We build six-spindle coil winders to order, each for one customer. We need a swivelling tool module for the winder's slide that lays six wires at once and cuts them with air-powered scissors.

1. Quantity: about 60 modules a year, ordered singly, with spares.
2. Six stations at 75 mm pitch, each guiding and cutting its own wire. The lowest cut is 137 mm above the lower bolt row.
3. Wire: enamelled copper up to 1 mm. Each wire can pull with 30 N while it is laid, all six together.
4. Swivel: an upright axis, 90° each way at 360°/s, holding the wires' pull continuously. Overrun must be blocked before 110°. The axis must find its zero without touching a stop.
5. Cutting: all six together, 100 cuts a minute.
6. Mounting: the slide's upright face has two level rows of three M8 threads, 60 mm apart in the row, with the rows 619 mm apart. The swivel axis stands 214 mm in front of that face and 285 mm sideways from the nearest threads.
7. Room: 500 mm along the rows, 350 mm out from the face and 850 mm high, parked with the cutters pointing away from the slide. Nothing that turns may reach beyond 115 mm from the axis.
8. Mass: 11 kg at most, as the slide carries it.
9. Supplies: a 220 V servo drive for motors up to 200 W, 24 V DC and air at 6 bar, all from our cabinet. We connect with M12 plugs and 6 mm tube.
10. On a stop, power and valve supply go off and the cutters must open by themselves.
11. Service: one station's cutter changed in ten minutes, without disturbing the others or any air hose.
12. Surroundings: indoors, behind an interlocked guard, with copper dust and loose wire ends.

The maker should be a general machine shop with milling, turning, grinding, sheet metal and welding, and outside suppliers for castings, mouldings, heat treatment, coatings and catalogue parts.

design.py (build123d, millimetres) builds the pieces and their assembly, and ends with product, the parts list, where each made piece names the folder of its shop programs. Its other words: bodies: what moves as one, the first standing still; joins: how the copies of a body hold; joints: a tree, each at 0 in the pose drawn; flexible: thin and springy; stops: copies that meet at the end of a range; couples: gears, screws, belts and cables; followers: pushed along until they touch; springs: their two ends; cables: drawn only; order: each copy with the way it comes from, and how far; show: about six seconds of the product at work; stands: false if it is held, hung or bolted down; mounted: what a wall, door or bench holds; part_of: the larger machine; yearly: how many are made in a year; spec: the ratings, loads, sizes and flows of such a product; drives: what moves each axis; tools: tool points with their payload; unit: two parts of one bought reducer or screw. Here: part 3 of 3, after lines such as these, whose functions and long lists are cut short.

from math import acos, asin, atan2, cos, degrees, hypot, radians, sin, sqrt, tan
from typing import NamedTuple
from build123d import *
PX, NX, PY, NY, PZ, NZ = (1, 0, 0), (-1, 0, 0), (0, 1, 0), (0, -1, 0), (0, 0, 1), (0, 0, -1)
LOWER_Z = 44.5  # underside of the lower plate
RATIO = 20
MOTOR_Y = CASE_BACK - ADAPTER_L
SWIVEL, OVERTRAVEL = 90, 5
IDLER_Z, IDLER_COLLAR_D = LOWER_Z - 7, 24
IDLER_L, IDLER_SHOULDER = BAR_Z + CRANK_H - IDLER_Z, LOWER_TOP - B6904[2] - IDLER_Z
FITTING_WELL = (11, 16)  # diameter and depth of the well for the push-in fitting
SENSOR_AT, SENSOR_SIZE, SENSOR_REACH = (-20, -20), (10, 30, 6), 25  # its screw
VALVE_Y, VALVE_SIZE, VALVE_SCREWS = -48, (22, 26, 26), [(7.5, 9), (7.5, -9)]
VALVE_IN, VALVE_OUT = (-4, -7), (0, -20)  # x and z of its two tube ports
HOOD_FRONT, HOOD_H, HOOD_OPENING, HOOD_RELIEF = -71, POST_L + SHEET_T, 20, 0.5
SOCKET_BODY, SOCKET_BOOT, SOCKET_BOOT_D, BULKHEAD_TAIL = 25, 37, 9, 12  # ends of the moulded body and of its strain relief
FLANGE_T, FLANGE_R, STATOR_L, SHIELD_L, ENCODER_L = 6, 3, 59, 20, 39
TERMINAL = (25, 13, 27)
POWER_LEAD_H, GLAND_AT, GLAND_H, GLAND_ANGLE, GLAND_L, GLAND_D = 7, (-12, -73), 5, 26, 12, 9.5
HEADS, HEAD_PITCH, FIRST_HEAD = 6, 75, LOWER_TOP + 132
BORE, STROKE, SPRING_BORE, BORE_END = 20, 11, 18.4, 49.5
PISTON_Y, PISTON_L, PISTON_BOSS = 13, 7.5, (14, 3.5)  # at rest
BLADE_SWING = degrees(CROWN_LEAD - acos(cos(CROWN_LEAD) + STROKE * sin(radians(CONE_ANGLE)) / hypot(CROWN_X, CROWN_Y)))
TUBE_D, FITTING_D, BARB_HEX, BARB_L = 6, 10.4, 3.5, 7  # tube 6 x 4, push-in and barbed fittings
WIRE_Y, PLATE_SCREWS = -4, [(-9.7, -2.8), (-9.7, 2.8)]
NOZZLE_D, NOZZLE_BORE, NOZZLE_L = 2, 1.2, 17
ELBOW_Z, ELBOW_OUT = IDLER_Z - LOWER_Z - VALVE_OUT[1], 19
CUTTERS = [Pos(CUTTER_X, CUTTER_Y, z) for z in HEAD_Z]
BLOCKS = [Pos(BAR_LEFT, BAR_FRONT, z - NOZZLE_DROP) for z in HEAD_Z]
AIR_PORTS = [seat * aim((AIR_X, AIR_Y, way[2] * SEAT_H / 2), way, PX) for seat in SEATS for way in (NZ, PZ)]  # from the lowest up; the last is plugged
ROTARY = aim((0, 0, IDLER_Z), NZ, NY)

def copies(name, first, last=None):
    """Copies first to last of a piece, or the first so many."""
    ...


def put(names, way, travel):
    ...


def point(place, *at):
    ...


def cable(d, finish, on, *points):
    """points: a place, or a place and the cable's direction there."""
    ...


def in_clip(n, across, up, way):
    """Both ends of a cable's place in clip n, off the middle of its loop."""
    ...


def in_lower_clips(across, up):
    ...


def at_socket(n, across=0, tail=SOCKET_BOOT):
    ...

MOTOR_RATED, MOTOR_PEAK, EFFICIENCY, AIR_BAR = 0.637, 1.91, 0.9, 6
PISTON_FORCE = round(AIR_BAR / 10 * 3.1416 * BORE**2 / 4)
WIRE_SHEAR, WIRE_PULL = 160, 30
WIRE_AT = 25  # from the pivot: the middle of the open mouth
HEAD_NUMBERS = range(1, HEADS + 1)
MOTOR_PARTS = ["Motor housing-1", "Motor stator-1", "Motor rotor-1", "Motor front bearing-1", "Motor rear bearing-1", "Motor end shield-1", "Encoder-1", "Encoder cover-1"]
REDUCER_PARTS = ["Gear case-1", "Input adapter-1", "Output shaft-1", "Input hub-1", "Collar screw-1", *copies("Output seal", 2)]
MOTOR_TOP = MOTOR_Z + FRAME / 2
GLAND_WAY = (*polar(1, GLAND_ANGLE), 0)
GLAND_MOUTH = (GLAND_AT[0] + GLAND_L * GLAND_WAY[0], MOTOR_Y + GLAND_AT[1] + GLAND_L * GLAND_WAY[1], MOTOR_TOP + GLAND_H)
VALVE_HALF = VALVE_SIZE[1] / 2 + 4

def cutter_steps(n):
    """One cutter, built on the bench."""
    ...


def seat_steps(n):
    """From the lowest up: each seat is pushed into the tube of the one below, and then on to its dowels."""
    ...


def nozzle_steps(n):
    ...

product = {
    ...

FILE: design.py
    # Supplies, all from the host's cabinet and fused there:
    #   220 V three-phase from the servo drive, 1.3 A rated and 3.9 A peak: power socket, 4 x 0.5 mm2, motor; earth goes to the motor's housing.
    #   5 V 0.15 A from the drive's encoder port: encoder socket, shielded pairs, encoder.
    #   24 V DC 0.06 A from the controller: signal socket; three cores to the home sensor (an input), two to the valve's coil (an output).
    #   Air at 6 bar from the host's filter, regulator and pressure switch: bulkhead, valve, rotary elbow, idler shaft, seat after seat, cylinders.
    # Every lead is sheathed from end to end and moulded into its plug, so that no core or terminal lies open.
    # The host's two-channel stop button takes away the drive's torque and the valve's 24 V: the cylinders vent and, while the cones are greased, the blades spring open.
    "cables": [
        cable(6, "#9a9a90 rubber", "frame", ((0, MOTOR_Y - STATOR_L + TERMINAL[2], MOTOR_TOP + POWER_LEAD_H), PY), (-2, -78, MOTOR_TOP + 9), (-12, -61, MOTOR_TOP + 8),
              (-30, -51, MOTOR_TOP + 1), (-42, -51, MOTOR_TOP - 20), (-41, -66, MOTOR_TOP - 49), (-36, -95, MOTOR_TOP - 72), ((-36, -135, MOTOR_TOP - 77.7), NY),
              *in_clip(1, -2.5, 0, NX), *in_clip(0, -2.5, 0, NX), at_socket(0)),
        cable(5, "#9a9a90 rubber", "frame", (GLAND_MOUTH, GLAND_WAY), (15, -122, MOTOR_TOP + 7), (19, -103, MOTOR_TOP + 7), (8, -88, MOTOR_TOP + 3),
              (-12, -86, MOTOR_TOP + 3), (-33, -90, MOTOR_TOP - 4), (-44, -96, MOTOR_TOP - 26), (-45, -106, MOTOR_TOP - 57), ((-43, -138, MOTOR_TOP - 83.6), NY),
              *in_clip(1, 3, 0, NX), *in_clip(0, 3, 0, NX), at_socket(1)),
        cable(2.6, "grey rubber", "frame", ((SENSOR_AT[0], SENSOR_AT[1] + SENSOR_REACH - SENSOR_SIZE[1], LOWER_Z - 3), NY), (-15, -38, 35), ((-13, -52, 29), NY),
              ((-7, HOOD_FRONT, 29), NY), *in_lower_clips(2.4, 2.4), at_socket(3, -2.2)),
        cable(4, "grey rubber", "frame", ((-4, VALVE_Y - 9, LOWER_Z - VALVE_SIZE[2] - 5), NY), (-5, HOOD_FRONT, 19), *in_lower_clips(2.6, -1.4), at_socket(3, 1.6)),
        cable(TUBE_D, "#9a9a90 plastic", "frame", ((VALVE_IN[0], VALVE_Y - VALVE_HALF, LOWER_Z + VALVE_IN[1]), NY),
              *in_lower_clips(-2.4, 0), at_socket(2, tail=BULKHEAD_TAIL)),
        cable(TUBE_D, "#9a9a90 plastic", "frame", ((VALVE_OUT[0], VALVE_Y + VALVE_HALF, LOWER_Z + VALVE_OUT[1]), PY), (point(ROTARY, ELBOW_OUT, 0, ELBOW_Z), PY)),
        cable(TUBE_D, "#9a9a90 plastic", "bar", ((0, 0, IDLER_Z + IDLER_L - 1), PZ), (-7, 16, 118), (-22, 30, 138), (point(AIR_PORTS[0], 0, 0, BARB_HEX), PZ)),
        *[cable(TUBE_D, "#9a9a90 plastic", "bar", (point(low, 0, 0, BARB_HEX), PZ), (point(high, 0, 0, BARB_HEX), PZ))
          for low, high in zip(AIR_PORTS[1::2], AIR_PORTS[2::2])],
    ],
    # Screws, pivot pins and rear caps are set with medium threadlocker, the air plug with thread sealant; bores, cones and pivots are greased
    "order": [
        {"put": ["Lower arm-1", "Upper arm-1"]},
        put(["Lower plate-1", "Upper plate-1"], PX, 70), put(copies("Plate screw", 4), PX, 35), put(copies("Corner screw", 2), NY, 55),
        put(copies("Buffer", 2), NZ, 12),
        {"group": "idler", "steps": [
            {"put": ["Idler shaft-1"]}, put(["Idler bearing outer-1", "Idler bearing inner-1"], PZ, 40), put("Idler spacer-1", PZ, 30), put("Clocking dowel-1", PY, 8),
            put("Idler crank-1", PZ, 30), put(copies("Pinch screw", 2), NY, 30), put("Shaft fitting-1", PZ, 25)]},
        put("@idler", PZ, 35),
        {"group": "drive", "steps": [
            {"put": REDUCER_PARTS}, put("Crank key-1", NX, 10), put(MOTOR_PARTS, NY, 35), put(copies("Motor screw", 4), NY, 20), put("Plug screw-1", NX, 10)]},
        put("@drive", PZ, 55), put(copies("Gearbox screw", 4), NZ, 30),
        {"group": "crank", "steps": [{"put": ["Drive crank-1"]}, put("Stop pin-1", PZ, 14)]},
        put("@crank", NZ, 35), put(copies("Pinch screw", 3, 4), NY, 30),
        {"group": "bar", "steps": [{"put": ["Bar-1"]}, put(copies("Seat dowel", 2 * HEADS), PY, 8), put(copies("Block dowel", 2 * HEADS), NY, 8)]},
        put("@bar", PY, 25), put(copies("Bar screw", 4), NY, 35),
        *[step for n in HEAD_NUMBERS for step in seat_steps(n)], put(copies("Seat screw", 2 * HEADS), NY, 25),
        put(copies("Port O-ring", HEADS), PX, 8),
        *[step for n in HEAD_NUMBERS for step in cutter_steps(n)], put(copies("Cutter screw", 2 * HEADS), NX, 20),
        *[step for n in HEAD_NUMBERS for step in nozzle_steps(n)], put(copies("Block screw", 2 * HEADS), NY, 24),
        put(["Rotary stem-1", "Rotary elbow-1"], NZ, 10), put("Home flag-1", NY, 25), put(copies("Flag screw", 2), NZ, 25),
        put("Home sensor-1", NX, 20), put("Sensor screw-1", NZ, 15), put("Valve-1", NZ, 10), put(copies("Valve screw", 2), NZ, 38),
        put(copies("Hood post", 4), NZ, 12), {"group": "hood", "steps": [{"put": ["Hood-1"]}, put("Hood strip-1", PZ, 45)]}, put("@hood", NZ, 45), put(copies("Hood screw", 4), NZ, 12),
        put(copies("Socket bracket", 2), PY, 15), put(copies("Bracket screw", 4), PY, 12),
        put(["Power socket-1", "Encoder socket-1", "Air bulkhead-1", "Signal socket-1"], PX, 18), put(copies("Socket nut", 4), NX, 14),
        put(copies("Cable clip", 2), PY, 10), put(copies("Clip screw", 2), PY, 12), put(copies("Cable clip", 3, 6), NZ, 10), put(copies("Clip screw", 3, 6), NZ, 12),
    ],
    "show": [
        {"move": {"swivel": -45}, "seconds": 0.8},
        {"move": {"swivel": SWIVEL}, "seconds": 1.5},
        {"move": {f"cut {n}": STROKE for n in HEAD_NUMBERS}, "seconds": 0.5},
        {"move": {f"cut {n}": 0 for n in HEAD_NUMBERS}, "seconds": 0.5},
        {"move": {"swivel": 0}, "seconds": 1.2},
        {"move": {f"cut {n}": STROKE for n in HEAD_NUMBERS}, "seconds": 0.7},
        {"move": {f"cut {n}": 0 for n in HEAD_NUMBERS}, "seconds": 0.7},
    ],
    "spec": {
        "grams": 9600,
        "size": [450, 317, 767],
        "volts": 220, "watts": 200,
        "flows": [{"of": "air", "bar": AIR_BAR, "in": point(ROTARY, 4, 0, ELBOW_Z), "out": (0, 0, IDLER_Z + IDLER_L - FITTING_WELL[1]), "bore": 2.5},
                  {"of": "air", "bar": AIR_BAR, "in": point(AIR_PORTS[0], 0, 0, BARB_HEX), "out": point(AIR_PORTS[1], 0, 0, BARB_HEX), "bore": 2},
                  {"of": "air", "bar": AIR_BAR, "in": point(AIR_PORTS[-2], 0, 0, BARB_HEX), "out": point(CUTTERS[-1], -7, PISTON_Y - 1, 0), "bore": 1.5}],
        "work": [{"drive": "cut 1", "by": "fluid", "rated": PISTON_FORCE, "out": "blade 1", "travel": round(BLADE_SWING, 1), "newtons": 2 * WIRE_SHEAR * WIRE_AT}],
        "loads": [{"joint": "swivel", "newton_metres": round(MOTOR_PEAK * RATIO * EFFICIENCY, 1)}, {"in": "Cutter body-1", "bar": AIR_BAR},
                  *[{"on": f"Nozzle-{n}", "newtons": WIRE_PULL, "way": PY, "at": point(at, -NOZZLE_L, WIRE_Y, 0)} for n, at in enumerate(BLOCKS, 1)]],
    },
}
